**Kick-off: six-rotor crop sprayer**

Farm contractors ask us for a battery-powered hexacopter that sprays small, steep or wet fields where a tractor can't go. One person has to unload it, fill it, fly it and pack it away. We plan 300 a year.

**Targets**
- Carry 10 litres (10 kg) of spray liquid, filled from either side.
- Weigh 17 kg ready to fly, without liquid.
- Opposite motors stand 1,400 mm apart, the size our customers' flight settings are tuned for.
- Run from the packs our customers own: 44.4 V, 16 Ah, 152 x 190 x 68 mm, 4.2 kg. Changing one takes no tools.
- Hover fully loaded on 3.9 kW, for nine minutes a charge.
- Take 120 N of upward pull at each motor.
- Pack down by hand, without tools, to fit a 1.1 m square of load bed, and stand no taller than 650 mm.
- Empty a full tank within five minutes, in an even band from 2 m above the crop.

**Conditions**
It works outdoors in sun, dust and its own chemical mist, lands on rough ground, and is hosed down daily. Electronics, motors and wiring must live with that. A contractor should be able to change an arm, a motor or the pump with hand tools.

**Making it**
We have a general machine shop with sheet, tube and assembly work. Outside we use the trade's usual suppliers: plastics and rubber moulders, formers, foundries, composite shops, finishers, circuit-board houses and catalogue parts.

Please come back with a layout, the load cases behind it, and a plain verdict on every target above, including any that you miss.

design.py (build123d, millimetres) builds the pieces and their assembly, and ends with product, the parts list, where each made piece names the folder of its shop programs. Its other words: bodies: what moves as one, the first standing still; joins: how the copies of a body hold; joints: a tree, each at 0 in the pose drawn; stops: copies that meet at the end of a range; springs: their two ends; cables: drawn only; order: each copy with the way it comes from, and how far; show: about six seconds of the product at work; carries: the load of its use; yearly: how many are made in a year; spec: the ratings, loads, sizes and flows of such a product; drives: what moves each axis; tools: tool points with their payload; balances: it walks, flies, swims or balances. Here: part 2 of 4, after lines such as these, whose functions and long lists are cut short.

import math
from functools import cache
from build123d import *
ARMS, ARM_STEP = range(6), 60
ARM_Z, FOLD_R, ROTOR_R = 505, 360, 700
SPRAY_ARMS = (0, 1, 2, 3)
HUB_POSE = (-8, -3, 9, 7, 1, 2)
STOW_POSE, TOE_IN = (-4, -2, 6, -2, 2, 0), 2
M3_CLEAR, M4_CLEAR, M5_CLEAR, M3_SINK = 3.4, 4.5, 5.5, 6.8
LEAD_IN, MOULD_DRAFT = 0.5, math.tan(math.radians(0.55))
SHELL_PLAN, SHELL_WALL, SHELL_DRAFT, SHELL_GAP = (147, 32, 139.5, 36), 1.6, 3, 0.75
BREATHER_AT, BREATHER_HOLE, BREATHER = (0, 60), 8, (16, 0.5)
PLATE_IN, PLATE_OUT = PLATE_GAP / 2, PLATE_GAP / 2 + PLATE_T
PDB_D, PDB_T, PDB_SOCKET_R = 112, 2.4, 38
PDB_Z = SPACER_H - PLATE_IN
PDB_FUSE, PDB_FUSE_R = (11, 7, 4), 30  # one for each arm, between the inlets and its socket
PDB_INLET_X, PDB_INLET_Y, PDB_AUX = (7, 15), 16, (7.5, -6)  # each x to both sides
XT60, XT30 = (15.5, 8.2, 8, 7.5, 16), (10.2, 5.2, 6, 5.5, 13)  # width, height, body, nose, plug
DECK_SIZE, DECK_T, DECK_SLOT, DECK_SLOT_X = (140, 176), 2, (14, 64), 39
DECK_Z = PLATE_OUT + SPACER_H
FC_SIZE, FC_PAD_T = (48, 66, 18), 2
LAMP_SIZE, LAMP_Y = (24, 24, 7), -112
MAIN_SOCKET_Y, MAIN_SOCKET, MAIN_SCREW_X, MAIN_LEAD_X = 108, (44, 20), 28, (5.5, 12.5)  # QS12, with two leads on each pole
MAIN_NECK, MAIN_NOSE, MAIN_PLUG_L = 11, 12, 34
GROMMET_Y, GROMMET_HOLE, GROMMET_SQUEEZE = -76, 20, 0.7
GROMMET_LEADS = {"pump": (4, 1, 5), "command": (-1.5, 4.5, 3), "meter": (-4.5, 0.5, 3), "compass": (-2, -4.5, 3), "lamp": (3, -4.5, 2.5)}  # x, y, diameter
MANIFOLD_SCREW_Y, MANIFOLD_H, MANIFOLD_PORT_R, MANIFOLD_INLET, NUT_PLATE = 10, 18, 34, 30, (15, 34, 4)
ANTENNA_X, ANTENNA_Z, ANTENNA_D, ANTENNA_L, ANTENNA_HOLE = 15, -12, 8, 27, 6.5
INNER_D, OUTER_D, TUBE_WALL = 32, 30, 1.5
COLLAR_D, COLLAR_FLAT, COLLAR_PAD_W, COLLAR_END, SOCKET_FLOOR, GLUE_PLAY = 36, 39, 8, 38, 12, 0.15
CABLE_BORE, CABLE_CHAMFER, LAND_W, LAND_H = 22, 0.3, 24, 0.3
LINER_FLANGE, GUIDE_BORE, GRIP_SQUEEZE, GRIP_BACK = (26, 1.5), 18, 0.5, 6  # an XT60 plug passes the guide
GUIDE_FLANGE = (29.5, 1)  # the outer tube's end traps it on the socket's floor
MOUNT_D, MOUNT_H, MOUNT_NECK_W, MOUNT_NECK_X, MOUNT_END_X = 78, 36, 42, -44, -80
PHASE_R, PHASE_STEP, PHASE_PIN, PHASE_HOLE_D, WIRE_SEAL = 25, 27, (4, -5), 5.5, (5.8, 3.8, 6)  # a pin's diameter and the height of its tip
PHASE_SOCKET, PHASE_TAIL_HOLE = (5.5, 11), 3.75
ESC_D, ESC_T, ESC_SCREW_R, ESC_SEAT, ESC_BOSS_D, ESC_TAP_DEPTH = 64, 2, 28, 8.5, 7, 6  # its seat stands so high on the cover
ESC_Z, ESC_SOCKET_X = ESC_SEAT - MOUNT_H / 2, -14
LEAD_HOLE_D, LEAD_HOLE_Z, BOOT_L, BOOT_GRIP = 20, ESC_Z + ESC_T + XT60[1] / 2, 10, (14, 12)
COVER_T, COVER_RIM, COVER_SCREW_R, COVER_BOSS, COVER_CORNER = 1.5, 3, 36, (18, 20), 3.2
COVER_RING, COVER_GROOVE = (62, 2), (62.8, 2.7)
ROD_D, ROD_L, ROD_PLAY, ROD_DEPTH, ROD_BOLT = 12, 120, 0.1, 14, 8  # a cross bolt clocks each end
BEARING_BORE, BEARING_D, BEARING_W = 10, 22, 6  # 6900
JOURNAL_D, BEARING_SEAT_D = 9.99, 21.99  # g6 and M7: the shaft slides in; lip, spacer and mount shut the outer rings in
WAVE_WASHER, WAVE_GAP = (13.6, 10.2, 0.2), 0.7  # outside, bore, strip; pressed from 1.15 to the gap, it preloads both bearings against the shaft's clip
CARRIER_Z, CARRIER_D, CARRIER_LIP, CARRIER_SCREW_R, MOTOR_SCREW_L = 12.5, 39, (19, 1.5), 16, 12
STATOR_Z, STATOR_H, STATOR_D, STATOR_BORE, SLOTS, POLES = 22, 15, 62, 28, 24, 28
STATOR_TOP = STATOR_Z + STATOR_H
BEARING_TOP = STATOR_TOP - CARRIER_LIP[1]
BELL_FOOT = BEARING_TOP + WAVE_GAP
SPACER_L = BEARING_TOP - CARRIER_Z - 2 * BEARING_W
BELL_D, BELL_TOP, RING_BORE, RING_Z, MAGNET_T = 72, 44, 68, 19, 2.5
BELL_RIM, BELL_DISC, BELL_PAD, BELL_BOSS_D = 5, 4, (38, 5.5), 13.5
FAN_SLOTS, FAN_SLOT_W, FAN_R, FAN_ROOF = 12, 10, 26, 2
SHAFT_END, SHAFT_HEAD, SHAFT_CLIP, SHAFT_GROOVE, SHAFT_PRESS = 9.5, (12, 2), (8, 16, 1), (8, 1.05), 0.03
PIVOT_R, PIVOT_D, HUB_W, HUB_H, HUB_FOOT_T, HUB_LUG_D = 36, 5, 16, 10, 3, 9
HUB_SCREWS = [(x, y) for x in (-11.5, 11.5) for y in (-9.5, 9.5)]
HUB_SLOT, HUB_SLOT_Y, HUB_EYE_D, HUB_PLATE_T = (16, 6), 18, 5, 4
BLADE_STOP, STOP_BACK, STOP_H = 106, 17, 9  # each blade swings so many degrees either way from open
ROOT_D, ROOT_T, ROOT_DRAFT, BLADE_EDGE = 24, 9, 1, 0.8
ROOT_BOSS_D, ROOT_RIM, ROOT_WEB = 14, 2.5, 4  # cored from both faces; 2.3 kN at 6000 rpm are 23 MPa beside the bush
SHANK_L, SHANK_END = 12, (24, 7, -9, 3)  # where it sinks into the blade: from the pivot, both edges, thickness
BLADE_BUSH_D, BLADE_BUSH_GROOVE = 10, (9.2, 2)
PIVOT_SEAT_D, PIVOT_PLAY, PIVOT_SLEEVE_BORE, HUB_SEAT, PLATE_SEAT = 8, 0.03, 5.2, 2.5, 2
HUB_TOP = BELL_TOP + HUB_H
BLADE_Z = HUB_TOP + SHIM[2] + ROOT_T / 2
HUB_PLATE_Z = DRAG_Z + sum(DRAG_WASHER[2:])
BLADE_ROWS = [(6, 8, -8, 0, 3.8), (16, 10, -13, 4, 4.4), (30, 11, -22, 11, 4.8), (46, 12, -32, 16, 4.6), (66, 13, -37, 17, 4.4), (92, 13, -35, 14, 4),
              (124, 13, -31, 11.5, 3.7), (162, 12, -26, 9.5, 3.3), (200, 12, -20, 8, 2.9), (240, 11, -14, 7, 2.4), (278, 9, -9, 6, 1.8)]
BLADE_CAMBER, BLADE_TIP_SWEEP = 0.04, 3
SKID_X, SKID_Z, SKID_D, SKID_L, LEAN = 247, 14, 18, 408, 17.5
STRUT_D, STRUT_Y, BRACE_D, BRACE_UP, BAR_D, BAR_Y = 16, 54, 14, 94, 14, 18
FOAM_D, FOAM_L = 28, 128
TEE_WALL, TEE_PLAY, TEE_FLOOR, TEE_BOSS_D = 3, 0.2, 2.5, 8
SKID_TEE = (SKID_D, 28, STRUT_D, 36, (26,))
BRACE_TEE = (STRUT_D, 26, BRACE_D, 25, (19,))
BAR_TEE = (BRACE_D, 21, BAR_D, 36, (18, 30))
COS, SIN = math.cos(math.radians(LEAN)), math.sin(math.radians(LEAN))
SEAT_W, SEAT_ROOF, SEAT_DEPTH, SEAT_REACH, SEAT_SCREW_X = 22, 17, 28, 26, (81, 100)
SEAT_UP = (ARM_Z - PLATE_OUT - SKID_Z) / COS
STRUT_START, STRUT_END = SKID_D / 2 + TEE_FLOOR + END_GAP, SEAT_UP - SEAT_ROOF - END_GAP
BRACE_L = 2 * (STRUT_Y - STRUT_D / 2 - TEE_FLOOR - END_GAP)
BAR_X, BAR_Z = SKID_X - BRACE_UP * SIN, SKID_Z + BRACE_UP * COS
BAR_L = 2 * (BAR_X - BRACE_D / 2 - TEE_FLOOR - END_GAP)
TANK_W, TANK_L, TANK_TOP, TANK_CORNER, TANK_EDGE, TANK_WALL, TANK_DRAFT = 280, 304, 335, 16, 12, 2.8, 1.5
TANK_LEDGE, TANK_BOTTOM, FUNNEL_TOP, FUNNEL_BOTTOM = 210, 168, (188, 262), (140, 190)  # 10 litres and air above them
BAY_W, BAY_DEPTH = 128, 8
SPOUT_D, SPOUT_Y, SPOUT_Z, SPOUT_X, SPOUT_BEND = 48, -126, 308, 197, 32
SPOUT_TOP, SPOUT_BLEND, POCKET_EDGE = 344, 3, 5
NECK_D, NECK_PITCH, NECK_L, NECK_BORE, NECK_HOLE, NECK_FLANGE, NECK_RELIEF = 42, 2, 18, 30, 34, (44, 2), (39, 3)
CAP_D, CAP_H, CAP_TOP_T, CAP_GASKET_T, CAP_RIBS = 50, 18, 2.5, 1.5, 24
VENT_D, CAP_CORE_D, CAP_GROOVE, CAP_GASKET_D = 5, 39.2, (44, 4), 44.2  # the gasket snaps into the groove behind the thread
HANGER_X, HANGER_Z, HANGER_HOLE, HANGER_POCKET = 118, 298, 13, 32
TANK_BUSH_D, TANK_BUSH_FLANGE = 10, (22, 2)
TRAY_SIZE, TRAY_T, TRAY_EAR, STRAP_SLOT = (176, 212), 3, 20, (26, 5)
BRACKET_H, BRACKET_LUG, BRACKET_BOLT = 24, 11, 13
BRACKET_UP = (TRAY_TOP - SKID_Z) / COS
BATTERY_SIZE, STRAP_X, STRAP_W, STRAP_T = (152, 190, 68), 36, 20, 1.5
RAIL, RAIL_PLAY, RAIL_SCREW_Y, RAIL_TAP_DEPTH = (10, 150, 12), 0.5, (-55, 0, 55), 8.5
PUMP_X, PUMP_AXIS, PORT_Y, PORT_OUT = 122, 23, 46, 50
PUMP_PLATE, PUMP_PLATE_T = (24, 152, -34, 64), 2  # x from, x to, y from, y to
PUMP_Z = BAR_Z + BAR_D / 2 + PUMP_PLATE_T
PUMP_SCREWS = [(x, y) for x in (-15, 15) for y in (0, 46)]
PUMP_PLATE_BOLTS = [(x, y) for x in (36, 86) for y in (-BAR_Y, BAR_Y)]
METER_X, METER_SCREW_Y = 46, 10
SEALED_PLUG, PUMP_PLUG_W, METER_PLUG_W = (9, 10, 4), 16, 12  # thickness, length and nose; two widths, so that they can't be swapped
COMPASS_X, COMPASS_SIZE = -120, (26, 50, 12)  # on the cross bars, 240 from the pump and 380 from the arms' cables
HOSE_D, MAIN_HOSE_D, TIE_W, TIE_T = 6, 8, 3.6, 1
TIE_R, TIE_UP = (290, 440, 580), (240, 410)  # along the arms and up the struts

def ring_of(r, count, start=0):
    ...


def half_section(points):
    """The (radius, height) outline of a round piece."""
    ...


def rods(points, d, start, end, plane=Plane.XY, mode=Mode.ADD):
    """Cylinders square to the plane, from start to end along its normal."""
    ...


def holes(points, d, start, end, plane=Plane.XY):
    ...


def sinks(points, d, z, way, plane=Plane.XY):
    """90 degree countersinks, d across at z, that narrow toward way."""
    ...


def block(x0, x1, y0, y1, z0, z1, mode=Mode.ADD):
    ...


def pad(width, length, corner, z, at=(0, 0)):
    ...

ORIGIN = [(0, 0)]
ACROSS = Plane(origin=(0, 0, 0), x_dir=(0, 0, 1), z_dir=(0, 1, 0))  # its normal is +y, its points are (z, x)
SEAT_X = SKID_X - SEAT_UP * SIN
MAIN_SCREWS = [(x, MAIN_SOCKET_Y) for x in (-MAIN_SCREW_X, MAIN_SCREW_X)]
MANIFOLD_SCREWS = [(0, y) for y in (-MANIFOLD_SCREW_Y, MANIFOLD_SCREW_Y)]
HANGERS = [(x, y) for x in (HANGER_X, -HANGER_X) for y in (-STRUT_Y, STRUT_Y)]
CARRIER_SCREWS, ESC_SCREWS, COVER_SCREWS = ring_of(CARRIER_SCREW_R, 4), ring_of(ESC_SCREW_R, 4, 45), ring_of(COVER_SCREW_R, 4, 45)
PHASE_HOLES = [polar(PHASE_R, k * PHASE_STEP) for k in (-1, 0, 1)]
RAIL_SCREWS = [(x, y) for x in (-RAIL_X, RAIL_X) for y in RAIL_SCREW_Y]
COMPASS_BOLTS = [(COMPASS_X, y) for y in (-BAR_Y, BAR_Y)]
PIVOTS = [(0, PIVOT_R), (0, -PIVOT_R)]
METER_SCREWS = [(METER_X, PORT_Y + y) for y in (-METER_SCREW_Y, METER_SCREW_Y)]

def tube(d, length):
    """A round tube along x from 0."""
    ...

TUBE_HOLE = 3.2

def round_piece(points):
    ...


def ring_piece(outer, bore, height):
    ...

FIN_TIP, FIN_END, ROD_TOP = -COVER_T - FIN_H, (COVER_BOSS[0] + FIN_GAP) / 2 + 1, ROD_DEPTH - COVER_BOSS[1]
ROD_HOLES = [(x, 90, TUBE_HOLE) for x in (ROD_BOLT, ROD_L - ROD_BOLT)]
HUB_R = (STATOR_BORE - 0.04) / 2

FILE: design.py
STATOR_CARRIER = [(BEARING_SEAT_D / 2 + 0.3, CARRIER_Z), (CARRIER_D / 2 - LEAD_IN, CARRIER_Z), (CARRIER_D / 2, CARRIER_Z + LEAD_IN), (CARRIER_D / 2, STATOR_Z), (HUB_R, STATOR_Z),
                  (HUB_R, STATOR_TOP - LEAD_IN), (HUB_R - LEAD_IN, STATOR_TOP), (CARRIER_LIP[0] / 2, STATOR_TOP), (CARRIER_LIP[0] / 2, BEARING_TOP), (BEARING_SEAT_D / 2, BEARING_TOP),
                  (BEARING_SEAT_D / 2, CARRIER_Z + 0.3)]
BEARING_SPACER = [(CARRIER_LIP[0] / 2, 0), (BEARING_D / 2 - 0.05, 0), (BEARING_D / 2 - 0.05, SPACER_L), (CARRIER_LIP[0] / 2, SPACER_L)]
SHAFT_R, SHAFT_SEAT_R, SHAFT_CLIP_Z = JOURNAL_D / 2, (BEARING_BORE + SHAFT_PRESS) / 2, CARRIER_Z - SHAFT_CLIP[2]
MOTOR_SHAFT = [(0, SHAFT_END), (SHAFT_R - 0.3, SHAFT_END), (SHAFT_R, SHAFT_END + 0.3), (SHAFT_R, SHAFT_CLIP_Z), (SHAFT_GROOVE[0] / 2, SHAFT_CLIP_Z),
               (SHAFT_GROOVE[0] / 2, SHAFT_CLIP_Z + SHAFT_GROOVE[1]), (SHAFT_R, SHAFT_CLIP_Z + SHAFT_GROOVE[1]), (SHAFT_R, BELL_FOOT - 0.3), (SHAFT_SEAT_R, BELL_FOOT),
               (SHAFT_SEAT_R, BELL_TOP), (SHAFT_HEAD[0] / 2, BELL_TOP), (SHAFT_HEAD[0] / 2, BELL_TOP + SHAFT_HEAD[1] - LEAD_IN), (SHAFT_HEAD[0] / 2 - LEAD_IN, BELL_TOP + SHAFT_HEAD[1]),
               (0, BELL_TOP + SHAFT_HEAD[1])]
BELL_SEAT, BELL_SKIRT = (RING_BORE - 0.04) / 2, RING_BORE / 2 - MAGNET_T  # the magnets stop on the skirt's edge
BELL = [(BEARING_BORE / 2, BELL_FOOT), (BELL_BOSS_D / 2, BELL_FOOT), (BELL_BOSS_D / 2, BELL_TOP - BELL_PAD[1]), (BELL_PAD[0] / 2, BELL_TOP - BELL_PAD[1]),
        (BELL_PAD[0] / 2, BELL_TOP - BELL_DISC), (BELL_SKIRT, BELL_TOP - BELL_DISC), (BELL_SKIRT, STATOR_TOP), (BELL_SEAT - 0.3, STATOR_TOP), (BELL_SEAT, STATOR_TOP + 0.3),
        (BELL_SEAT, BELL_TOP - BELL_RIM), (BELL_D / 2, BELL_TOP - BELL_RIM), (BELL_D / 2, BELL_TOP - 1), (BELL_D / 2 - 1, BELL_TOP), (BEARING_BORE / 2, BELL_TOP)]
ROTOR_RING = [(RING_BORE / 2, RING_Z), (BELL_D / 2, RING_Z), (BELL_D / 2, BELL_TOP - BELL_RIM), (RING_BORE / 2 + 0.3, BELL_TOP - BELL_RIM), (RING_BORE / 2, BELL_TOP - BELL_RIM - 0.3)]


def make_stator_carrier():
    with BuildPart() as carrier:
        revolve(half_section(STATOR_CARRIER), Axis.Z)
        holes(CARRIER_SCREWS, 3, CARRIER_Z, STATOR_Z)  # M3
    return carrier.part


def make_bearing_spacer():
    return round_piece(BEARING_SPACER)


def make_motor_shaft():
    return round_piece(MOTOR_SHAFT)


def make_bell():
    """Its top is shut against spray. The slots under it are a radial fan, which draws air from the mount's rim up through the windings."""
    with BuildPart() as bell:
        revolve(half_section(BELL), Axis.Z)
        with BuildSketch(Plane.XY.offset(STATOR_TOP)):
            with PolarLocations(FAN_R + BELL_D / 4, FAN_SLOTS):
                SlotCenterToCenter(BELL_D / 2, FAN_SLOT_W)
        extrude(amount=BELL_TOP - FAN_ROOF - STATOR_TOP, mode=Mode.SUBTRACT)
        holes(HUB_SCREWS, 3, BEARING_TOP, BELL_TOP)  # M3
    return bell.part


def make_rotor_ring():
    return round_piece(ROTOR_RING)


def make_stator_core():
    with BuildPart() as core:
        with BuildSketch(Plane.XY.offset(STATOR_Z)):
            Circle(CARRIER_D / 2)
            with PolarLocations(STATOR_D / 2 - 6.5, SLOTS):
                Rectangle(12, 2.4)
            with PolarLocations(STATOR_D / 2 - 0.7, SLOTS):
                Rectangle(1.1, 6)
            Circle(STATOR_BORE / 2, mode=Mode.SUBTRACT)
        extrude(amount=STATOR_H)
    return core.part


def make_winding():
    """A coil round each tooth, the ring of leads that links them below, and a pin for each phase, which plugs into the controller."""
    with BuildPart() as winding:
        with BuildSketch(Plane.YZ.offset(CARRIER_D / 2 + 1.5), mode=Mode.PRIVATE) as turn:
            with Locations((0, STATOR_Z + STATOR_H / 2)):
                Rectangle(5.2, STATOR_H + 4)
                Rectangle(2.4, STATOR_H, mode=Mode.SUBTRACT)
        coil = extrude(turn.sketch, 8, mode=Mode.PRIVATE)
        with PolarLocations(0, SLOTS):
            add(coil)
        revolve(half_section([(23, STATOR_Z - 3), (27, STATOR_Z - 3), (27, STATOR_Z - 1.5), (23, STATOR_Z - 1.5)]), Axis.Z)
        r, tip = PHASE_PIN[0] / 2, PHASE_PIN[1]
        pin = revolve(half_section([(0, tip), (r - 1, tip), (r, tip + 1.5), (r, STATOR_Z - 3), (r - LEAD_IN, STATOR_Z - 3), (r - LEAD_IN, STATOR_Z - 2.5), (0, STATOR_Z - 2.5)]), Axis.Z, mode=Mode.PRIVATE)
        with Locations(*PHASE_HOLES):
            add(pin)
    return winding.part


def make_magnet_set():
    with BuildPart() as magnets:
        with BuildSketch(Plane.XY.offset(STATOR_Z)):
            Circle(RING_BORE / 2 - 0.03)
            Circle(RING_BORE / 2 - MAGNET_T, mode=Mode.SUBTRACT)
            with PolarLocations(RING_BORE / 2 - MAGNET_T, POLES):
                Rectangle(3.6, 1.4, mode=Mode.SUBTRACT)
        extrude(amount=STATOR_H)
    return magnets.part


# ---------------------------------------------------------------- propeller

STOP_TIP = PIVOT_R - ROOT_D / 2 / math.sin(math.radians(BLADE_STOP))
STOP_FLANK = STOP_TIP - HUB_W / 2 * math.tan(math.radians(BLADE_STOP - 90))


def pivot_seats(z, way, depth):
    """The counterbores that take the pull of the blades off the pivot sleeves."""
    holes(PIVOTS, PIVOT_SEAT_D, z, z + way * depth)
    sinks(PIVOTS, PIVOT_SEAT_D + 2 * CABLE_CHAMFER, z, way)


def make_hub():
    with BuildPart() as hub:
        with BuildSketch():
            SlotCenterToCenter(2 * PIVOT_R, HUB_W, rotation=90)
        extrude(amount=HUB_H)
        with BuildSketch():
            x, y = HUB_SCREWS[-1]
            with Locations((x - 1, 0), (1 - x, 0)):
                RectangleRounded(HUB_LUG_D + 2, 2 * y + HUB_LUG_D, HUB_LUG_D / 2)
        extrude(amount=HUB_FOOT_T)
        with BuildSketch(Plane.XY.offset(HUB_H)):  # the flanks of a blade's shank stop on these
            with PolarLocations(0, 2):
                Polygon((-HUB_W / 2, STOP_BACK), (HUB_W / 2, STOP_BACK), (HUB_W / 2, STOP_FLANK), (0, STOP_TIP), (-HUB_W / 2, STOP_FLANK), align=None)
        extrude(amount=STOP_H)
        holes(ORIGIN, SHAFT_HEAD[0] + 0.05, 0, SHAFT_HEAD[1] + 0.5)
        sinks(ORIGIN, SHAFT_HEAD[0] + 0.05 + 2 * LEAD_IN, 0, 1)
        holes(HUB_SCREWS, M3_CLEAR, 0, HUB_FOOT_T)
        holes(PIVOTS, PIVOT_D, 0, HUB_H)  # M5
        pivot_seats(HUB_H, -1, HUB_SEAT)
    return hub.part


def make_hub_plate():
    with BuildPart() as plate:
        with BuildSketch():
            SlotCenterToCenter(2 * PIVOT_R, HUB_W, rotation=90)
            with Locations((0, HUB_SLOT_Y), (0, -HUB_SLOT_Y)):
                SlotOverall(*HUB_SLOT, rotation=90, mode=Mode.SUBTRACT)
        extrude(amount=HUB_PLATE_T)
        holes(PIVOTS, M5_CLEAR, 0, HUB_PLATE_T)
        holes(ORIGIN, HUB_EYE_D, 0, HUB_PLATE_T)
        pivot_seats(0, 1, PLATE_SEAT)
    return plate.part


SLEEVE_OUT, SLEEVE_TOP = (PIVOT_SEAT_D - PIVOT_PLAY) / 2, HUB_PLATE_Z - HUB_TOP + PLATE_SEAT
PIVOT_SLEEVE = [(PIVOT_SLEEVE_BORE / 2, -HUB_SEAT), (SLEEVE_OUT - 0.2, -HUB_SEAT), (SLEEVE_OUT, 0.2 - HUB_SEAT), (SLEEVE_OUT, SLEEVE_TOP - 0.2), (SLEEVE_OUT - 0.2, SLEEVE_TOP), (PIVOT_SLEEVE_BORE / 2, SLEEVE_TOP)]
BLADE_BUSH = [(PIVOT_SEAT_D / 2, -ROOT_T / 2), (BLADE_BUSH_D / 2, -ROOT_T / 2), (BLADE_BUSH_D / 2, -BLADE_BUSH_GROOVE[1] / 2), (BLADE_BUSH_GROOVE[0] / 2, -BLADE_BUSH_GROOVE[1] / 2),
              (BLADE_BUSH_GROOVE[0] / 2, BLADE_BUSH_GROOVE[1] / 2), (BLADE_BUSH_D / 2, BLADE_BUSH_GROOVE[1] / 2), (BLADE_BUSH_D / 2, ROOT_T / 2), (PIVOT_SEAT_D / 2, ROOT_T / 2)]


def make_pivot_sleeve():
    """Seated in hub and plate, it bears a blade in double shear; the screw only clamps it. Its length sets how far the drag washer is pressed."""
    return round_piece(PIVOT_SLEEVE)


def make_blade_bush():
    """Moulded into a blade's root, where its groove keys it."""
    return round_piece(BLADE_BUSH)


def blade_point(row, u, side):
    """A point of a blade's section: u runs from the leading edge (0) to the trailing edge (1); side 1 is the back, -1 the face, 0 the mean line."""
    x, lead, trail, pitch, thick = row
    y = lead + (trail - lead) * u
    camber = 4 * BLADE_CAMBER * (lead - trail) * min(pitch / 6, 1) * (u * (1 - u) - 0.2)
    half = (thick - BLADE_EDGE) * 1.3 * math.sqrt(u) * (1 - u) + BLADE_EDGE / 2
    return Vector(x - BLADE_TIP_SWEEP * u * (row == BLADE_ROWS[-1]), y, y * math.tan(math.radians(pitch)) + camber + side * half)


BLADE_CHORD = (0, 0.04, 0.12, 0.25, 0.42, 0.6, 0.8, 1)


def blade_section(row):
    with BuildLine() as outline:
        back, face = ([blade_point(row, u, side) for u in BLADE_CHORD] for side in (1, -1))
        add([Edge.make_spline(points, parameters=list(BLADE_CHORD)) for points in (back, face)])
        Line(back[0], face[0])
        Line(back[-1], face[-1])
    return Face(outline.wire())


def root_plan(inset):
    r, (end, lead, trail, _) = ROOT_D / 2 - inset, SHANK_END
    with BuildSketch() as plan:
        with BuildLine():
            Polyline((0, -r), (SHANK_L, -r), (end, trail + inset), (end, lead - inset), (SHANK_L, r), (0, r))
            ThreePointArc((0, r), (-r, 0), (0, -r))
        make_face()
    return plan.sketch


@cache
def make_blade_ccw():
    """Turns anticlockwise from above: the span runs along x and the leading edge is toward +y. Blades are weighed and fitted in pairs."""
    end, thick = SHANK_END[0], SHANK_END[3]
    with BuildPart() as blade:
        extrude(root_plan(0), ROOT_T / 2, both=True, taper=ROOT_DRAFT)
        with BuildSketch(Plane.XZ):
            Polygon((-ROOT_D, -ROOT_T / 2), (SHANK_L, -ROOT_T / 2), (end, -thick / 2), (end, thick / 2), (SHANK_L, ROOT_T / 2), (-ROOT_D, ROOT_T / 2), align=None)
        extrude(amount=ROOT_D, both=True, mode=Mode.INTERSECT)
        for side in (1, -1):
            with BuildSketch(Plane.XY.offset(side * ROOT_WEB / 2)):
                add(root_plan(ROOT_RIM))
                Circle(ROOT_BOSS_D / 2, mode=Mode.SUBTRACT)
            extrude(amount=ROOT_T, dir=(0, 0, side), mode=Mode.SUBTRACT)
        loft([blade_section(row) for row in BLADE_ROWS])
        revolve(half_section([(0, -ROOT_T / 2), *BLADE_BUSH[1:-1], (0, ROOT_T / 2)]), Axis.Z, mode=Mode.SUBTRACT)
    return blade.part


def make_blade_cw():
    with BuildPart() as blade:
        add(mirror(make_blade_ccw(), Plane.XZ, mode=Mode.PRIVATE))
    return blade.part


# ---------------------------------------------------------------- landing gear

def tee_half(size):
    """From a tee's middle to the faces that its bolts bear on."""
    return size[0] / 2 + TEE_WALL + 0.5


def tee_bores(size):
    """The socket and both halves of the run, which widen toward their chamfered mouths."""
    run_d, run_l, socket_d, socket_end, _ = size
    floor, bores = run_d / 2 + TEE_FLOOR, []
    for place, d, depth in ((Pos(0, floor, 0) * Rot(-90, 0, 0), socket_d, socket_end - floor), (Rot(0, 90, 0), run_d, run_l / 2), (Rot(0, -90, 0), run_d, run_l / 2)):
        r = (d + TEE_PLAY) / 2
        mouth = r + depth * MOULD_DRAFT
        bores.append(place * Solid.revolve(half_section([(0, 0), (r, 0), (mouth, depth - LEAD_IN), (mouth + LEAD_IN, depth), (0, depth)]).face(), 360, Axis.Z))
    return bores


def tee(size):
    """The run lies along x and the socket along y; the bolts stand along z."""
    run_d, run_l, socket_d, socket_end, bolts = size
    bolts = ORIGIN + [(0, y) for y in bolts]
    with BuildPart() as piece:
        rods(ORIGIN, run_d + 2 * TEE_WALL, -run_l / 2, run_l / 2, Plane.YZ)
        rods(ORIGIN, socket_d + 2 * TEE_WALL - 1, 0, socket_end, ACROSS)
        with Locations(*[Pos(*p) * Rot(turn, 0, 0) for p in bolts for turn in (0, 180)]):
            Cone(TEE_BOSS_D / 2 + 0.4, TEE_BOSS_D / 2, tee_half(size), align=(Align.CENTER, Align.CENTER, Align.MIN))
        add(tee_bores(size), mode=Mode.SUBTRACT)
        holes(bolts, TUBE_HOLE, -run_d, run_d)
    return piece.part


def make_skid_tee():
    return tee(SKID_TEE)


def make_brace_tee():
    return tee(BRACE_TEE)


def make_bar_tee():
    return tee(BAR_TEE)


# Cross holes of the gear's tubes: place along the tube, turn about it from +z, diameter
SEAT_BOLT = SEAT_DEPTH / 2
STRUT_BOLT_UP = (BRACKET_UP + BRACKET_BOLT, SEAT_UP - SEAT_ROOF - SEAT_BOLT)
STRUT_HOLES = [(SKID_TEE[4][0] - STRUT_START, 0, TUBE_HOLE), (BRACE_UP - STRUT_START, 0, TUBE_HOLE), *[(up - STRUT_START, 90, 4.2) for up in STRUT_BOLT_UP]]
SKID_HOLES = [(SKID_L / 2 + y, 0, TUBE_HOLE) for y in (-STRUT_Y, STRUT_Y)]
BRACE_HOLES = [(BRACE_L / 2 + side * y, turn, TUBE_HOLE) for side in (-1, 1) for y, turn in ((BAR_Y, 0), (STRUT_Y - BRACE_TEE[4][0], 90 - LEAN))]
BAR_HOLES = [(BAR_L / 2 + x, 0, TUBE_HOLE) for x in [side * (BAR_X - y) for side in (-1, 1) for y in BAR_TEE[4]] + [x for x, _ in PUMP_PLATE_BOLTS[::2]] + [COMPASS_X]]


def gear_tube(d, length, cross_holes):
    with BuildPart() as piece:
        tube(d, length)
        for x, turn, hole in cross_holes:
            holes([(x, 0)], hole, -d, d, Plane.XY.rotated((turn, 0, 0)))
    return piece.part


def make_strut():
    return gear_tube(STRUT_D, STRUT_END - STRUT_START, STRUT_HOLES)


def make_skid():
    return gear_tube(SKID_D, SKID_L, SKID_HOLES)


def make_brace():
    return gear_tube(BRACE_D, BRACE_L, BRACE_HOLES)


def make_cross_bar():
    return gear_tube(BAR_D, BAR_L, BAR_HOLES)


def make_skid_sleeve():
    return ring_piece(FOAM_D, SKID_D, FOAM_L)


LEVEL = Rot(0, LEAN, 0)  # the product's own axes, as a piece on a strut sees them


def level(x, z):
    return x * COS + z * SIN, z * COS - x * SIN


SEAT_TAPS, SEAT_TAP_DEPTH = [(x - SEAT_X, 0) for x in SEAT_SCREW_X], 9.5
BRACKET_TAP = (HANGER_X - (SKID_X - BRACKET_UP * SIN), 0)


def make_leg_seat():
    """z runs up the strut, from the point where its axis meets the lower plate."""
    half, mouth = SEAT_W / 2, -SEAT_ROOF - SEAT_DEPTH
    with BuildPart() as seat:
        with BuildSketch(Plane.XZ) as side:
            Polygon((-half, mouth), (half, mouth), level(half / COS, 0), level(-SEAT_REACH, 0), level(-SEAT_REACH, -15), align=None)
            fillet(side.vertices().sort_by(Axis.X)[0], 3)
        extrude(amount=half, both=True)
        holes(ORIGIN, STRUT_D + 0.1, mouth, -SEAT_ROOF)
        sinks(ORIGIN, STRUT_D + 0.1 + 2 * LEAD_IN, mouth, 1)
        holes([(-SEAT_ROOF - SEAT_BOLT, 0)], 4.2, -half, half, ACROSS)
        holes(SEAT_TAPS, 4, -SEAT_TAP_DEPTH, 0, Plane(LEVEL))  # M4
    return seat.part


def make_tank_bracket():
    """z runs up the strut, from the point where its axis meets the top of the battery plate."""
    half, tip = SEAT_W / 2, BRACKET_TAP[0] - 8
    with BuildPart() as bracket:
        with BuildSketch(Plane.XZ) as side:
            Polygon(level(tip, 0), level(half / COS, 0), (half, BRACKET_H), (-half, BRACKET_H), level(-(half + BRACKET_LUG * SIN) / COS, BRACKET_LUG), level(tip, BRACKET_LUG), align=None)
            fillet([v for v in side.vertices() if abs(v.X + half) < 0.01 and v.Y < BRACKET_H - 1], 4.5)
        extrude(amount=half, both=True)
        holes(ORIGIN, STRUT_D + 0.1, -half, BRACKET_H)
        sinks(ORIGIN, STRUT_D + 0.1 + 2 * LEAD_IN, BRACKET_H, -1)
        holes([(BRACKET_BOLT, 0)], 4.2, -half, half, ACROSS)
        holes([BRACKET_TAP], 5, 0, BRACKET_LUG + 1, Plane(LEVEL))  # M5
    return bracket.part


# ---------------------------------------------------------------- tank and spray system

def sharp_edges(part):
    """The edges below the tank's spouts where two faces meet at an angle."""
    sides = {}
    for face in part.faces():
        for edge in face.edges():
            if (edge @ 0.5).Z < SPOUT_Z - 1 and abs((edge @ 0.5).Y) < STRUT_Y + HANGER_POCKET:
                sides.setdefault(edge, []).append(face.normal_at(edge @ 0.5))
    return [edge for edge, normals in sides.items() if normals[0].get_angle(normals[-1]) > 20]


@cache
def tank_form(wall):
    """The tank as a closed solid, less wall all round."""
    width, length, corner = TANK_W - 2 * wall, TANK_L - 2 * wall, TANK_CORNER - wall
    with BuildPart() as form:
        extrude(pad(width, length, corner, SPOUT_Z), TANK_TOP - wall - SPOUT_Z, taper=TANK_DRAFT)
        extrude(pad(width, length, corner, SPOUT_Z), TANK_LEDGE + wall - SPOUT_Z, taper=TANK_DRAFT)
        fillet(form.faces().sort_by(Axis.Z)[-1].edges(), TANK_EDGE - wall)
        fillet(form.faces().sort_by(Axis.Z)[0].edges(), 8 - wall)
        bend_x, bend_z, bore = SPOUT_X - SPOUT_BEND, SPOUT_Z + SPOUT_BEND, SPOUT_D / 2 - wall
        with Locations(Pos(bend_x - 30, SPOUT_Y, SPOUT_Z) * Rot(0, 90, 0)):
            Cylinder(bore, 60)
        fillet([e for e in form.edges() if abs(math.hypot((e @ 0.5).Y - SPOUT_Y, (e @ 0.5).Z - SPOUT_Z) - bore) < 0.01 and e.bounding_box().max.X < bend_x - 1], SPOUT_BLEND + wall)
        with BuildSketch(Plane.YZ.offset(bend_x)):
            with Locations((SPOUT_Y, SPOUT_Z)):
                Circle(bore)
        revolve(axis=Axis((bend_x, SPOUT_Y, bend_z), (0, -1, 0)), revolution_arc=90)
        land = [(0, bend_z), (bore, bend_z), (bore, SPOUT_TOP - wall - 1), (bore - 1, SPOUT_TOP - wall), (0, SPOUT_TOP - wall)]
        revolve(half_section(land).translate((SPOUT_X, SPOUT_Y, 0)), Axis((SPOUT_X, SPOUT_Y, 0), (0, 0, 1)))
        with BuildPart(mode=Mode.PRIVATE) as pocket:  # for each bolt, open to the side and below
            extrude(pad(2 * HANGER_POCKET + 2 * wall, HANGER_POCKET + 2 * wall, 12 + wall, HANGER_Z + wall), TANK_LEDGE - 1 - HANGER_Z - wall, taper=-TANK_DRAFT)
            fillet(pocket.faces().sort_by(Axis.Z)[-1].edges(), 1.5 + wall)
        with Locations(*[(x + HANGER_POCKET / 2 + 3, y) for x, y in HANGERS[:2]]):
            add(pocket.part, mode=Mode.SUBTRACT)
        fillet(sharp_edges(form.part), POCKET_EDGE - wall)
        for x, y in HANGERS[:2]:  # a moulded-through hole for each bolt
            waist = HANGER_HOLE / 2 + wall
            revolve(half_section([(0, HANGER_Z - 1), (waist + 0.3, HANGER_Z - 1), (waist, SPOUT_Z), (waist + 0.8, TANK_TOP + 1), (0, TANK_TOP + 1)]).translate((x, y, 0)),
                    Axis((x, y, 0), (0, 0, 1)), mode=Mode.SUBTRACT)
        split(bisect_by=Plane.YZ)
        mirror(about=Plane.YZ)
        with BuildPart() as funnel:
            loft([pad(FUNNEL_BOTTOM[0] - wall, FUNNEL_BOTTOM[1] - wall, 30 - wall / 2, TANK_BOTTOM + wall),
                  pad(FUNNEL_TOP[0] - wall, FUNNEL_TOP[1] - wall, 30 - wall / 2, TANK_LEDGE + wall)])
            fillet(funnel.faces().sort_by(Axis.Z)[0].edges(), 10 - wall)
        with BuildSketch(Plane.XZ) as bay:  # the channel that the battery's straps run in
            with Locations((0, TANK_TOP - BAY_DEPTH - wall)):
                Trapezoid(BAY_W + 4 * BAY_DEPTH + wall * 0.8, 3 * BAY_DEPTH, 45, rotation=180, align=(Align.CENTER, Align.MAX))
            fillet(bay.vertices().group_by(Axis.Y)[0], 6 + wall)
        extrude(amount=TANK_L, both=True, mode=Mode.SUBTRACT)
    return form.part


NECKS = [(SPOUT_X, SPOUT_Y), (-SPOUT_X, SPOUT_Y)]


def make_tank():
    with BuildPart() as tank:
        add(tank_form(0))
        add(tank_form(TANK_WALL), mode=Mode.SUBTRACT)
        holes(NECKS, NECK_HOLE, SPOUT_TOP - 2 * TANK_WALL, SPOUT_TOP)
        holes(ORIGIN, NECK_HOLE, TANK_BOTTOM, TANK_BOTTOM + 2 * TANK_WALL)
    return tank.part


THREAD_START = NECK_FLANGE[1] + NECK_RELIEF[1]
TANK_NECK = [(NECK_BORE / 2, -TANK_WALL), (NECK_HOLE / 2 - LEAD_IN, -TANK_WALL), (NECK_HOLE / 2, LEAD_IN - TANK_WALL), (NECK_HOLE / 2, 0), (NECK_FLANGE[0] / 2, 0),
             (NECK_FLANGE[0] / 2, NECK_FLANGE[1]), (NECK_RELIEF[0] / 2, NECK_FLANGE[1]), (NECK_RELIEF[0] / 2, THREAD_START), (NECK_D / 2, THREAD_START),
             (NECK_D / 2, NECK_L - 1.2), (NECK_D / 2 - 1.2, NECK_L), (NECK_BORE / 2, NECK_L)]


def make_tank_neck():
    """Spin-welded into each spout and into the floor; M42 x 2."""
    return round_piece(TANK_NECK)


CAP_RIM = CAP_TOP_T - CAP_H


def cap_form(inside):
    """z = 0 is the face that bears on the gasket. inside: the bore's outline from there to the rim."""
    skirt = CAP_D / 2 - 1
    with BuildPart() as cap:
        revolve(half_section([(skirt + 0.4, CAP_RIM), (skirt, CAP_TOP_T - 1), (skirt - 1, CAP_TOP_T), (VENT_D / 2, CAP_TOP_T), (VENT_D / 2, 0), *inside]), Axis.Z)
        with Locations((0, 0, CAP_RIM)):
            with PolarLocations(skirt - 0.2, CAP_RIBS):
                Cone(1.4, 1, CAP_H - 2, align=(Align.CENTER, Align.CENTER, Align.MIN))
    return cap.part


def make_filler_cap():
    groove, depth = CAP_GROOVE[0] / 2, CAP_GROOVE[1]
    return cap_form([(groove, 0), (groove, -depth), (NECK_D / 2, -depth), (NECK_D / 2, CAP_RIM)])  # M42 x 2


def make_cap_gasket():
    return ring_piece(CAP_GASKET_D, NECK_BORE, CAP_GASKET_T)


TANK_BUSH = [(M5_CLEAR / 2, -TANK_BUSH_FLANGE[1]), (TANK_BUSH_FLANGE[0] / 2, -TANK_BUSH_FLANGE[1]), (TANK_BUSH_FLANGE[0] / 2, 0), (TANK_BUSH_D / 2, 0),
             (TANK_BUSH_D / 2, TANK_TOP - HANGER_Z - LEAD_IN), (TANK_BUSH_D / 2 - LEAD_IN, TANK_TOP - HANGER_Z), (M5_CLEAR / 2, TANK_TOP - HANGER_Z)]


def make_tank_bush():
    return round_piece(TANK_BUSH)


def make_battery_plate():
    with BuildPart() as plate:
        with BuildSketch() as outline:
            RectangleRounded(*TRAY_SIZE, 12)
            with Locations((0, STRUT_Y), (0, -STRUT_Y)):
                SlotCenterToCenter(2 * HANGER_X, TRAY_EAR)
            fillet([v for v in outline.vertices() if abs(abs(v.X) - TRAY_SIZE[0] / 2) < 0.01 and abs(v.Y) < STRUT_Y + TRAY_EAR], 8)
            with GridLocations(2 * STRAP_X - 12, 50, 3, 3):
                SlotOverall(36, 12, rotation=90, mode=Mode.SUBTRACT)
            with GridLocations(2 * STRAP_X, BATTERY_SIZE[1] + STRAP_SLOT[1], 2, 2):
                SlotOverall(*STRAP_SLOT, mode=Mode.SUBTRACT)
        extrude(amount=TRAY_T)
        holes(HANGERS, M5_CLEAR, 0, TRAY_T)
        holes(RAIL_SCREWS, M3_CLEAR, 0, TRAY_T)
        sinks(RAIL_SCREWS, M3_SINK, 0, 1)
    return plate.part


def make_battery_rail():
    """The pack slides in between two of them, and they hold it sideways."""
    width, length, height = RAIL
    with BuildPart() as rail:
        with BuildSketch(Plane.XZ):
            RectangleRounded(width, height, 1)
        extrude(amount=length / 2, both=True)
        holes([(0, y) for y in RAIL_SCREW_Y], 3, -height / 2, RAIL_TAP_DEPTH - height / 2)  # M3, blind
    return rail.part


def make_pump_plate():
    x0, x1, y0, y1 = PUMP_PLATE
    with BuildPart() as plate:
        extrude(pad(x1 - x0, y1 - y0, 8, 0, ((x0 + x1) / 2, (y0 + y1) / 2)), PUMP_PLATE_T)
        extrude(pad(30, 44, 6, 0, (61, 0)), PUMP_PLATE_T, mode=Mode.SUBTRACT)
        holes(PUMP_PLATE_BOLTS + METER_SCREWS, M3_CLEAR, 0, PUMP_PLATE_T)
        holes([(PUMP_X + x, y) for x, y in PUMP_SCREWS], M4_CLEAR, 0, PUMP_PLATE_T)
    return plate.part


def make_nut_plate():
    """Bonded inside the lower shell, so that the manifold comes off from below."""
    with BuildPart() as plate:
        Box(*NUT_PLATE)
        holes(MANIFOLD_SCREWS, 3, -NUT_PLATE[2], NUT_PLATE[2])  # M3
    return plate.part

# ---------------------------------------------------------------- bought parts

def screw(standard, d, length):
    """ISO 4762 cap, ISO 7380 button or ISO 10642 countersunk screw."""
    r, tip = d / 2, 0.12 * d
    if standard == "ISO4762":
        across, top, key = {3: 5.5, 4: 7, 5: 8.5}[d] / 2, d, {3: 2.5, 4: 3, 5: 4}[d]
        head = [(r, 0), (across, 0), (across, 0.9 * d), (0.9 * across, top)]
    elif standard == "ISO7380":
        across, top, key = 0.95 * d, 0.55 * d, {3: 2, 4: 2.5, 5: 3}[d]
        head = [(r, 0), (across, 0), (across, 0.08 * d), (0.9 * across, 0.22 * d), (0.4 * across, top)]
    else:
        top, key = 0, 2
        head = [(r, -0.62 * d), (1.12 * d, 0)]
    with BuildPart() as piece:
        revolve(half_section([(0, -length), (r - tip, -length), (r, tip - length), *head, (0, top)]), Axis.Z)
        with BuildSketch(Plane.XY.offset(top)):
            RegularPolygon(key / 2 - 0.05, 6, major_radius=False)
        extrude(amount=-0.4 * d, mode=Mode.SUBTRACT)
    return piece.part


def hexagon(across_flats, height, bore, collar_top=0):
    """A nut or spacer; a lock nut has a collar."""
    with BuildPart() as piece:
        with BuildSketch():
            RegularPolygon(across_flats / 2, 6, major_radius=False)
        extrude(amount=height)
        if collar_top:
            rods(ORIGIN, 0.9 * across_flats, height, collar_top)
        holes(ORIGIN, bore, 0, height + collar_top)
    return piece.part


def e_clip(groove, outside, thickness):
    """DIN 6799, open toward +x."""
    with BuildPart() as clip:
        with BuildSketch():
            Circle(outside / 2)
            Circle(groove / 2, mode=Mode.SUBTRACT)
            Polygon((0, -0.42 * groove), (0.3 * groove, -0.42 * groove), (outside, -0.7 * groove), (outside, 0.7 * groove), (0.3 * groove, 0.42 * groove), (0, 0.42 * groove), align=None, mode=Mode.SUBTRACT)
        extrude(amount=thickness)
    return clip.part


def disc_spring(outside, bore, thickness, cone):
    """DIN 2093, as it sits."""
    return round_piece([(bore / 2, cone), (outside / 2, 0), (outside / 2, thickness), (bore / 2, thickness + cone)])


def make_wave_washer():
    outside, bore, strip, height = *WAVE_WASHER, WAVE_GAP
    with BuildPart() as washer:
        with BuildSketch(Plane.XZ):
            with BuildLine():
                for z in (0, strip):
                    ThreePointArc((-outside / 2, z), (0, z + height - strip), (outside / 2, z))
                for x in (-outside / 2, outside / 2):
                    Line((x, 0), (x, strip))
            make_face()
        extrude(amount=outside, both=True)
        rods(ORIGIN, outside - 0.1, -height, 2 * height, mode=Mode.INTERSECT)
        holes(ORIGIN, bore, 0, height)
    return washer.part


BALL_TRACK = [(6.9, 2), (6.4, 2.5), (6.4, 3.5), (6.9, 4)]


def make_inner_ring():
    bore, land = BEARING_BORE / 2, BALL_TRACK[0][0]
    return round_piece([(bore, 0), (land, 0), *BALL_TRACK, (land, BEARING_W), (bore, BEARING_W)])


def make_outer_ring():
    """With its balls, and with its seals, which lie below its faces."""
    balls, lip, outer, sunk = [(r + 0.05, z) for r, z in BALL_TRACK[::-1]], CARRIER_LIP[0] / 2 - 0.3, BEARING_D / 2, 0.3
    inner = balls[0][0]
    return round_piece([(inner, sunk), (lip, sunk), (lip, 0), (outer, 0), (outer, BEARING_W), (lip, BEARING_W), (lip, BEARING_W - sunk), (inner, BEARING_W - sunk), *balls])


def dowel(d, length):
    r, tip = d / 2, 0.1 * d
    return round_piece([(0, 0), (r - tip, 0), (r, tip), (r, length - tip), (r - tip, length), (0, length)])


def make_cable_guide():
    """Lines the tongue's bore, with a round mouth at each end; z = 0 lies on the socket's floor, and z points to the joint."""
    r, bore, end = CABLE_BORE / 2 + 0.02, GUIDE_BORE / 2, SOCKET_FLOOR - 0.1
    rim, back = GUIDE_FLANGE[0] / 2, -GUIDE_FLANGE[1]
    with BuildPart() as guide:
        with BuildSketch(Plane.XZ) as section:
            Polygon((bore, back), (rim, back), (rim, 0), (r, 0), (r, end), (bore, end), align=None)
            fillet(section.vertices().group_by(Axis.X)[0], 1.8)
        revolve(axis=Axis.Z)
    return guide.part


def make_phase_socket():
    """Stands on the board, at z = 0."""
    r, bore, tail, top = PHASE_SOCKET[0] / 2, PHASE_PIN[0] / 2, PHASE_TAIL_HOLE / 2 - 0.1, PHASE_SOCKET[1]
    return round_piece([(0, -ESC_T - 1), (tail, -ESC_T - 1), (tail, 0), (r, 0), (r, top), (bore + LEAD_IN, top), (bore, top - LEAD_IN), (bore, 1.5), (0, 1.5)])


def make_vent_valve():
    """Snaps into a filler cap's top; z = 0 is the cap's inner face."""
    stem = VENT_D / 2 + 0.2
    return round_piece([(0, -5), (1.5, -5), (stem + 0.3, -1), (stem + 0.3, 0), (stem, 0), (stem, CAP_TOP_T), (4.5, CAP_TOP_T), (4, CAP_TOP_T + 1), (0, CAP_TOP_T + 1)])


def make_cover_ring():
    with BuildPart() as ring:
        Torus(sum(COVER_RING) / 2, COVER_RING[1] / 2)
    return ring.part


def cased(size, sockets):
    """A cased board with a raised lid; sockets: (x, y, width along x, width along y) of each mated plug in its sides."""
    width, length, height = size
    with BuildPart() as case:
        extrude(pad(width, length, 4, 0), height - 1)
        chamfer(case.faces().sort_by(Axis.Z)[-1].edges(), 1)
        extrude(pad(width - 8, length - 8, 3, height - 1), 1)
        for x, y, w, l in sockets:
            block(x - w / 2, x + w / 2, y - l / 2, y + l / 2, 3, 9)
    return case.part


FC_PORTS = [(x * FC_SIZE[0] / 2, y) for x, y in ((1, 0), (1, 12), (-1, 12), (-1, 0), (-1, -12), (1, -12))]  # one for each arm
FC_LINK_X = 15


def make_flight_controller():
    return cased(FC_SIZE, [(x, y, 6, 8) for x, y in FC_PORTS] + [(x, y * FC_SIZE[1] / 2, 10, 6) for x in (-FC_LINK_X, FC_LINK_X) for y in (-1, 1)])


def deck_unit(size, at, more=()):
    """A unit on the deck, with a plug that faces the flight controller's; more: x of further plugs on that side."""
    y = -math.copysign(size[1] / 2, at[1])
    return cased(size, [(x - at[0], y, 10, 6) for x in (math.copysign(FC_LINK_X, at[0]), *more)])


def make_controller_pad():
    with BuildPart() as sheet:
        extrude(pad(FC_SIZE[0] - 4, FC_SIZE[1] - 4, 3, 0), FC_PAD_T)
    return sheet.part


def make_status_lamp():
    with BuildPart() as lamp:
        extrude(pad(*LAMP_SIZE[:2], 4, 0), -LAMP_SIZE[2])
        rods(ORIGIN, 16, -LAMP_SIZE[2] - 2, -LAMP_SIZE[2])
    return lamp.part


def make_antenna():
    r = ANTENNA_D / 2
    return round_piece([(0, -8), (3, -8), (3, 0), (r + 0.5, 0), (r + 0.5, 6), (r, 7), (r - 0.3, ANTENNA_L - 2), (r - 1.5, ANTENNA_L), (0, ANTENNA_L)])


def make_grommet():
    """With a hole that fits each lead."""
    seat, rim = GROMMET_HOLE / 2 + GROMMET_SQUEEZE, GROMMET_HOLE / 2 + 2
    with BuildPart() as grommet:
        revolve(half_section([(0, -2), (rim, -2), (rim, 0), (seat, 0), (seat, SHELL_WALL), (seat + 0.5, SHELL_WALL), (seat + 0.5, SHELL_WALL + 1), (seat - 1.2, SHELL_WALL + 3),
                              (0, SHELL_WALL + 3)]), Axis.Z)
        for x, y, d in GROMMET_LEADS.values():
            holes([(x, y)], d, -2, SHELL_WALL + 3)
    return grommet.part


def make_breather():
    """A membrane that lets the barometer feel the air outside."""
    with BuildPart() as membrane:
        rods(ORIGIN, BREATHER[0], 0, BREATHER[1])
    return membrane.part


def make_compass():
    with BuildPart() as compass:
        add(cased(COMPASS_SIZE, []))
        holes([(0, y) for _, y in COMPASS_BOLTS], 3, 0, 8)
    return compass.part


def keyed(width, height, x):
    """The section of an XT plug, with the two cut corners that key it."""
    with BuildSketch(Plane.YZ.offset(x)) as section:
        Rectangle(width, height)
        chamfer(section.vertices().group_by(Axis.X)[-1], 0.3 * height)
    return section.sketch


def socket(size):
    """A board socket that is centred on z = 0 and looks along +x."""
    width, height, body, nose, _ = size
    with BuildPart() as piece:
        block(0, body, -width / 2, width / 2, -height / 2, height / 2)
        extrude(keyed(width - 2, height - 2, body), nose)
    return piece.part


def plug(size):
    width, height, body, nose, length = size
    with BuildPart() as piece:
        extrude(keyed(width, height - 0.2, body), length)
        extrude(keyed(width - 2, height - 2, body), nose, mode=Mode.SUBTRACT)
    return piece.part


def make_arm_fuse():
    """Hangs under the power board, whose lower face is z = 0."""
    length, width, height = PDB_FUSE
    with BuildPart() as fuse:
        block(-length / 2, length / 2, -width / 2, width / 2, -height, 0)
    return fuse.part


PUMP_PLUG = Pos(6, 4, 2 * PUMP_AXIS - 1 - SEALED_PLUG[1])  # on the pump
METER_PLUG = Pos(0, -8, 15) * Rot(90, 0, 0) * Rot(0, 0, 90)  # on the flow meter


def sealed_plug(width):
    """Its nose goes into the socket below z = 0, and its leads leave at the other end."""
    thick, length, nose = SEALED_PLUG
    with BuildPart() as piece:
        extrude(pad(thick, width, 1.5, 0), length)
        block(1 - thick / 2, thick / 2 - 1, 1 - width / 2, width / 2 - 1, -nose, 0)
    return piece.part


def make_main_socket():
    """QS12 panel socket: its flange lies on z = 0 and its nose points down."""
    with BuildPart() as piece:
        with BuildSketch():
            RectangleRounded(MAIN_SOCKET[0] + 3, MAIN_SOCKET[1] + 3, 4)
            SlotCenterToCenter(2 * MAIN_SCREW_X, 9)
        extrude(amount=5)
        extrude(pad(*MAIN_SOCKET, 2.5, -MAIN_NECK), MAIN_NECK + 8)
        extrude(pad(MAIN_SOCKET[0] - 2.4, MAIN_SOCKET[1] - 2.4, 2, -MAIN_NECK), -MAIN_NOSE)
        holes([(x, 0) for x, _ in MAIN_SCREWS], 3, 0, 5)
    return piece.part


def make_main_plug():
    with BuildPart() as piece:
        extrude(pad(*MAIN_SOCKET, 2.5, -MAIN_NECK), -MAIN_PLUG_L)
        extrude(pad(MAIN_SOCKET[0] - 2.4, MAIN_SOCKET[1] - 2.4, 2, -MAIN_NECK), -MAIN_NOSE, mode=Mode.SUBTRACT)
    return piece.part


def make_battery():
    with BuildPart() as pack:
        Box(*BATTERY_SIZE, align=(Align.CENTER, Align.CENTER, Align.MIN))
        fillet(pack.edges(), 5)
    return pack.part


def make_strap():
    with BuildPart() as strap:
        with BuildSketch(Plane.YZ):
            with Locations((0, (BATTERY_SIZE[2] - TRAY_T) / 2)):
                RectangleRounded(BATTERY_SIZE[1] + 2 * STRAP_T, BATTERY_SIZE[2] + TRAY_T + 2 * STRAP_T, 3)
                Rectangle(BATTERY_SIZE[1], BATTERY_SIZE[2] + TRAY_T, mode=Mode.SUBTRACT)
        extrude(amount=STRAP_W / 2, both=True)
    return strap.part


def make_pump_body():
    """Head toward +y, ports along x, foot on z = 0."""
    with BuildPart() as pump:
        block(-22, 22, -8, PORT_Y + 14, 0, 2 * PUMP_AXIS - 1)
        fillet(pump.edges().filter_by(Axis.Y).group_by(Axis.Z)[-1], 9)
        block(-22, 22, -8, 14, 2 * PUMP_AXIS - 1 - SEALED_PLUG[1], 2 * PUMP_AXIS, Mode.SUBTRACT)  # a step for the plug, open to both sides
        add(PUMP_PLUG * sealed_plug(PUMP_PLUG_W), mode=Mode.SUBTRACT)
        rods([(PUMP_AXIS, 0)], 42, -16, -8, ACROSS)
        rods([(PUMP_AXIS, 0)], 32, PORT_Y + 14, PORT_Y + 18, ACROSS)
        rods([(PORT_Y, PUMP_AXIS)], 17, -28, 28, Plane.YZ)
        rods([(PUMP_AXIS, 0)], 33, -44, -16, ACROSS)
        holes([(PUMP_AXIS, 0)], 5, -44, 0, ACROSS)
        holes([(PORT_Y, PUMP_AXIS)], 10, 20, 28, Plane.YZ)
        holes([(PORT_Y, PUMP_AXIS)], 10, -28, -20, Plane.YZ)
        holes(PUMP_SCREWS, 4, 0, 10)
    return pump.part


def make_pump_rotor():
    with BuildPart() as rotor:
        rods([(PUMP_AXIS, 0)], 40, -48, -17, ACROSS)
        holes([(PUMP_AXIS, 0)], 34, -44.1, -17, ACROSS)
        rods([(PUMP_AXIS, 0)], 4.95, -45, -0.1, ACROSS)
        holes([(PUMP_AXIS + z, x) for z, x in ring_of(11, 5)], 7, -48, -44, ACROSS)
    return rotor.part


FITTING_L = PORT_OUT - 28


def make_push_fitting():
    """Straight, for 8 mm hose; its M10 stud points to -z."""
    return round_piece([(3, -7), (5, -7), (5, 0), (8, 0), (8, 5), (7, 6), (7, FITTING_L - 7), (MAIN_HOSE_D / 2, FITTING_L - 7), (MAIN_HOSE_D / 2, 4), (3, 4)])


def make_fitting_collet():
    r = MAIN_HOSE_D / 2
    return round_piece([(r, FITTING_L - 7), (6, FITTING_L - 7), (6, FITTING_L - 5), (8.5, FITTING_L - 5), (8.5, FITTING_L), (r, FITTING_L)])


def make_flow_meter():
    with BuildPart() as meter:
        rods(ORIGIN, 28, 0, PUMP_AXIS + 9)
        rods([(0, PUMP_AXIS)], 13, -19, 19, Plane.YZ)
        block(-14, 14, -15, -8, 10, PUMP_AXIS + 10, Mode.SUBTRACT)  # a flat for the plug
        add(METER_PLUG * sealed_plug(METER_PLUG_W), mode=Mode.SUBTRACT)
        holes([(0, PUMP_AXIS)], 6, -19, 19, Plane.YZ)
        holes([(0, y) for y in (-METER_SCREW_Y, METER_SCREW_Y)], 3, 0, 8)
    return meter.part


OUTLET_DROP, OUTLET_PORT = 12, 20


def make_outlet_cap():
    """Screws on the neck in the tank's floor, with a strainer above and an elbow below; z = 0 bears on the neck's rim."""
    with BuildPart() as cap:
        revolve(half_section([(0, -OUTLET_DROP - 7), (7, -OUTLET_DROP - 7), (7, -4), (NECK_D / 2 + 3, -4), (NECK_D / 2 + 3, 12), (NECK_D / 2, 12), (NECK_D / 2, 0),
                              (10, 0), (10, 26), (0, 26)]), Axis.Z)
        rods([(-OUTLET_DROP, 0)], 13, 0, OUTLET_PORT, ACROSS)
        holes(ORIGIN, 18, 0, 25)
        holes(ORIGIN, 6.4, -OUTLET_DROP - 3.5, 0)
        holes([(-OUTLET_DROP, 0)], 6, 0, OUTLET_PORT, ACROSS)
        with Locations((0, 0, 14)):
            with PolarLocations(9.5, 8):
                Box(3, 3, 18, mode=Mode.SUBTRACT)
    return cap.part


def make_manifold():
    """Hangs under z = 0: an inlet toward a right-hand strut, and an outlet toward each spraying arm."""
    with BuildPart() as manifold:
        rods(ORIGIN, 34, -MANIFOLD_H, 0)
        ports = [(Plane.YZ.rotated((0, 0, turn)), d) for turn, d in [(MANIFOLD_INLET, MAIN_HOSE_D)] + [(ARM_STEP * k, HOSE_D) for k in SPRAY_ARMS]]
        for plane, d in ports:
            rods([(0, -11)], d + 5, 12, MANIFOLD_PORT_R, plane)
        for plane, d in ports:
            holes([(0, -11)], d - 2, 18, MANIFOLD_PORT_R, plane)
        holes(MANIFOLD_SCREWS, M3_CLEAR, -MANIFOLD_H, 0)
    return manifold.part


NOZZLE_PORT, NOZZLE_END, TIP_HEX = (20, 11), 33, (8, 4)  # the inlet's reach toward -x and its depth below the rod; the body's depth; the tip's seat


def make_nozzle():
    """z = 0 is the end of the rod. The inlet looks along the arm toward the body, and the anti-drip valve the other way."""
    reach, drop = NOZZLE_PORT
    with BuildPart() as nozzle:
        revolve(half_section([(0, 0), ((ROD_D + ROD_PLAY) / 2, 0), ((ROD_D + ROD_PLAY) / 2, ROD_DEPTH), (COVER_BOSS[0] / 2, ROD_DEPTH), (COVER_BOSS[0] / 2, -1), (6.5, -2), (6.5, -24), (9, -24),
                              (9, 1 - NOZZLE_END), (8, -NOZZLE_END), (0, -NOZZLE_END)]), Axis.Z)
        rods([(0, -drop)], 12, -reach, reach, Plane.YZ)
        for side in (1, -1):
            rods([(0, -drop)], 18, side * 7.5, side * 15, Plane.YZ)
        holes([(ROD_BOLT, 0)], TUBE_HOLE, -ROD_D, ROD_D, ACROSS)
        holes([(0, -drop)], 4, -reach, 0, Plane.YZ)
        holes(ORIGIN, 5, -NOZZLE_END, 3 - drop)
        with BuildSketch(Plane.XY.offset(-NOZZLE_END)):
            RegularPolygon(TIP_HEX[0] / 2, 6, major_radius=False)
        extrude(amount=TIP_HEX[1], mode=Mode.SUBTRACT)
    return nozzle.part


def make_nozzle_tip():
    """Its fan lies along x. The hexagon seats it in steps of 60 degrees, so that on every arm the fan lies square to the line of flight."""
    with BuildPart() as tip:
        with BuildSketch():
            RegularPolygon(TIP_HEX[0] / 2, 6, major_radius=False)
        extrude(amount=TIP_HEX[1])
        revolve(half_section([(0, 0), (6, 0), (6, -4), (4, -8), (0, -8)]), Axis.Z)
        holes(ORIGIN, 4, -4, TIP_HEX[1])
        holes(ORIGIN, 1.2, -8, -4)
        block(-6, 6, -0.8, 0.8, -8, -6, Mode.SUBTRACT)
    return tip.part


def hose_tie(tube_d, hose_d=HOSE_D):
    """A figure-of-eight tie round a tube along x and the hose below it."""
    drop = tube_d / 2 + TIE_T + hose_d / 2
    with BuildPart() as tie:
        with BuildSketch(Plane.YZ):
            Circle(tube_d / 2 + TIE_T)
            with Locations((0, -drop)):
                Circle(hose_d / 2 + TIE_T + 0.3)
                Circle(hose_d / 2 + 0.3, mode=Mode.SUBTRACT)
            Circle(tube_d / 2, mode=Mode.SUBTRACT)
        extrude(amount=TIE_W / 2, both=True)
    return tie.part


def make_skid_plug():
    grip = SKID_D / 2 - TUBE_WALL + 0.2
    return round_piece([(0, 3), (SKID_D / 2 - 2, 3), (SKID_D / 2, 1.5), (SKID_D / 2, 0), (grip, 0), (grip, -11), (grip - 1, -12), (grip - 2, -12), (grip - 2, 0), (0, 0)])


# ---------------------------------------------------------------- places

FLIP = Rot(180, 0, 0)
BODY = Pos(0, 0, ARM_Z)
ARM = [BODY * Rot(0, 0, ARM_STEP * k) for k in ARMS]
FOLD = [arm * Pos(FOLD_R, 0, 0) for arm in ARM]
MOTOR = [arm * Pos(ROTOR_R, 0, 0) for arm in ARM]
ROTOR = [motor * Rot(0, 0, turn) for motor, turn in zip(MOTOR, HUB_POSE)]
BLADE_TURN = [[180 + STOW_POSE[k] - HUB_POSE[k] + side * TOE_IN for side in (1, -1)] for k in ARMS]
BLADE = [[ROTOR[k] * Pos(*pivot, BLADE_Z) * Rot(0, 0, turn) for pivot, turn in zip(PIVOTS, BLADE_TURN[k])] for k in ARMS]
POD = [motor * Pos(ESC_SOCKET_X, 0, LEAD_HOLE_Z) * Rot(0, 180, 0) for motor in MOTOR]
ROD = [MOTOR[k] * Pos(0, 0, ROD_TOP - MOUNT_H / 2) for k in SPRAY_ARMS]
ROD_BOLTS = [rod * Pos(0, 0, -down) * Rot(90, 0, 0) for rod in ROD for down, _, _ in ROD_HOLES]
SIDE = [Rot(0, 0, turn) for turn in (0, 180)]
LEG = [side * Pos(SKID_X, 0, SKID_Z) * Rot(0, -LEAN, 0) for side in SIDE]  # z runs up the struts
STRUT = [leg * Pos(0, y, 0) for leg in LEG for y in (-STRUT_Y, STRUT_Y)]
OUTWARD = [Rot(turn, 0, 0) for _ in LEG for turn in (90, -90)]  # turns z away from the other strut of the same side
TIED_STRUTS = {0: -1, 1: 1, 3: 1}  # the pump's leads, its hose and the compass's lead, each on its strut's inner side
LEG_TIES = [STRUT[j] * Plane(origin=(0, 0, up), x_dir=(0, 0, 1), z_dir=(0, side, 0)).location for j, side in TIED_STRUTS.items() for up in TIE_UP]
SKID_TEES = [strut * Plane(x_dir=(0, 1, 0), z_dir=(1, 0, 0), origin=(0, 0, 0)).location for strut in STRUT]
BRACE_TEES = [strut * Plane(x_dir=(0, 0, way), z_dir=(1, 0, 0), origin=(0, 0, BRACE_UP)).location for strut, way in zip(STRUT, (-1, 1, -1, 1))]
BAR_TEES = [side * Pos(BAR_X, y, BAR_Z) * Rot(0, 0, 90) for side in SIDE for y in (-BAR_Y, BAR_Y)]
LONG_BOLTS = [(place * Pos(0, y, 0), tee_half(size)) for places, size in ((SKID_TEES, SKID_TEE), (BRACE_TEES, BRACE_TEE)) for place in places for y in (0, *size[4])]
SHORT_BOLTS = [(place * Pos(0, y, 0), tee_half(BAR_TEE)) for place in BAR_TEES for y in (0, *BAR_TEE[4])]
STRUT_BOLTS = [strut * Pos(0, 0, up) * out for strut, out in zip(STRUT, OUTWARD) for up in STRUT_BOLT_UP]
PUMP = Pos(PUMP_X, 0, PUMP_Z)
PORTS = [PUMP * Pos(side * (PORT_OUT - FITTING_L), PORT_Y, PUMP_AXIS) * Rot(0, side * 90, 0) for side in (1, -1)]
ARM_SOCKETS = [arm * Pos(PDB_SOCKET_R, 0, PDB_Z + PDB_T + XT60[1] / 2) for arm in ARM]
AUX_SOCKETS = [BODY * Pos(x, PDB_AUX[1], PDB_Z + PDB_T + XT30[1] / 2) * Rot(0, 0, -90) for x in (-PDB_AUX[0], PDB_AUX[0])]
DECK = BODY * Pos(0, 0, DECK_Z + DECK_T)
MAIN = BODY * Pos(0, MAIN_SOCKET_Y, -PLATE_IN)
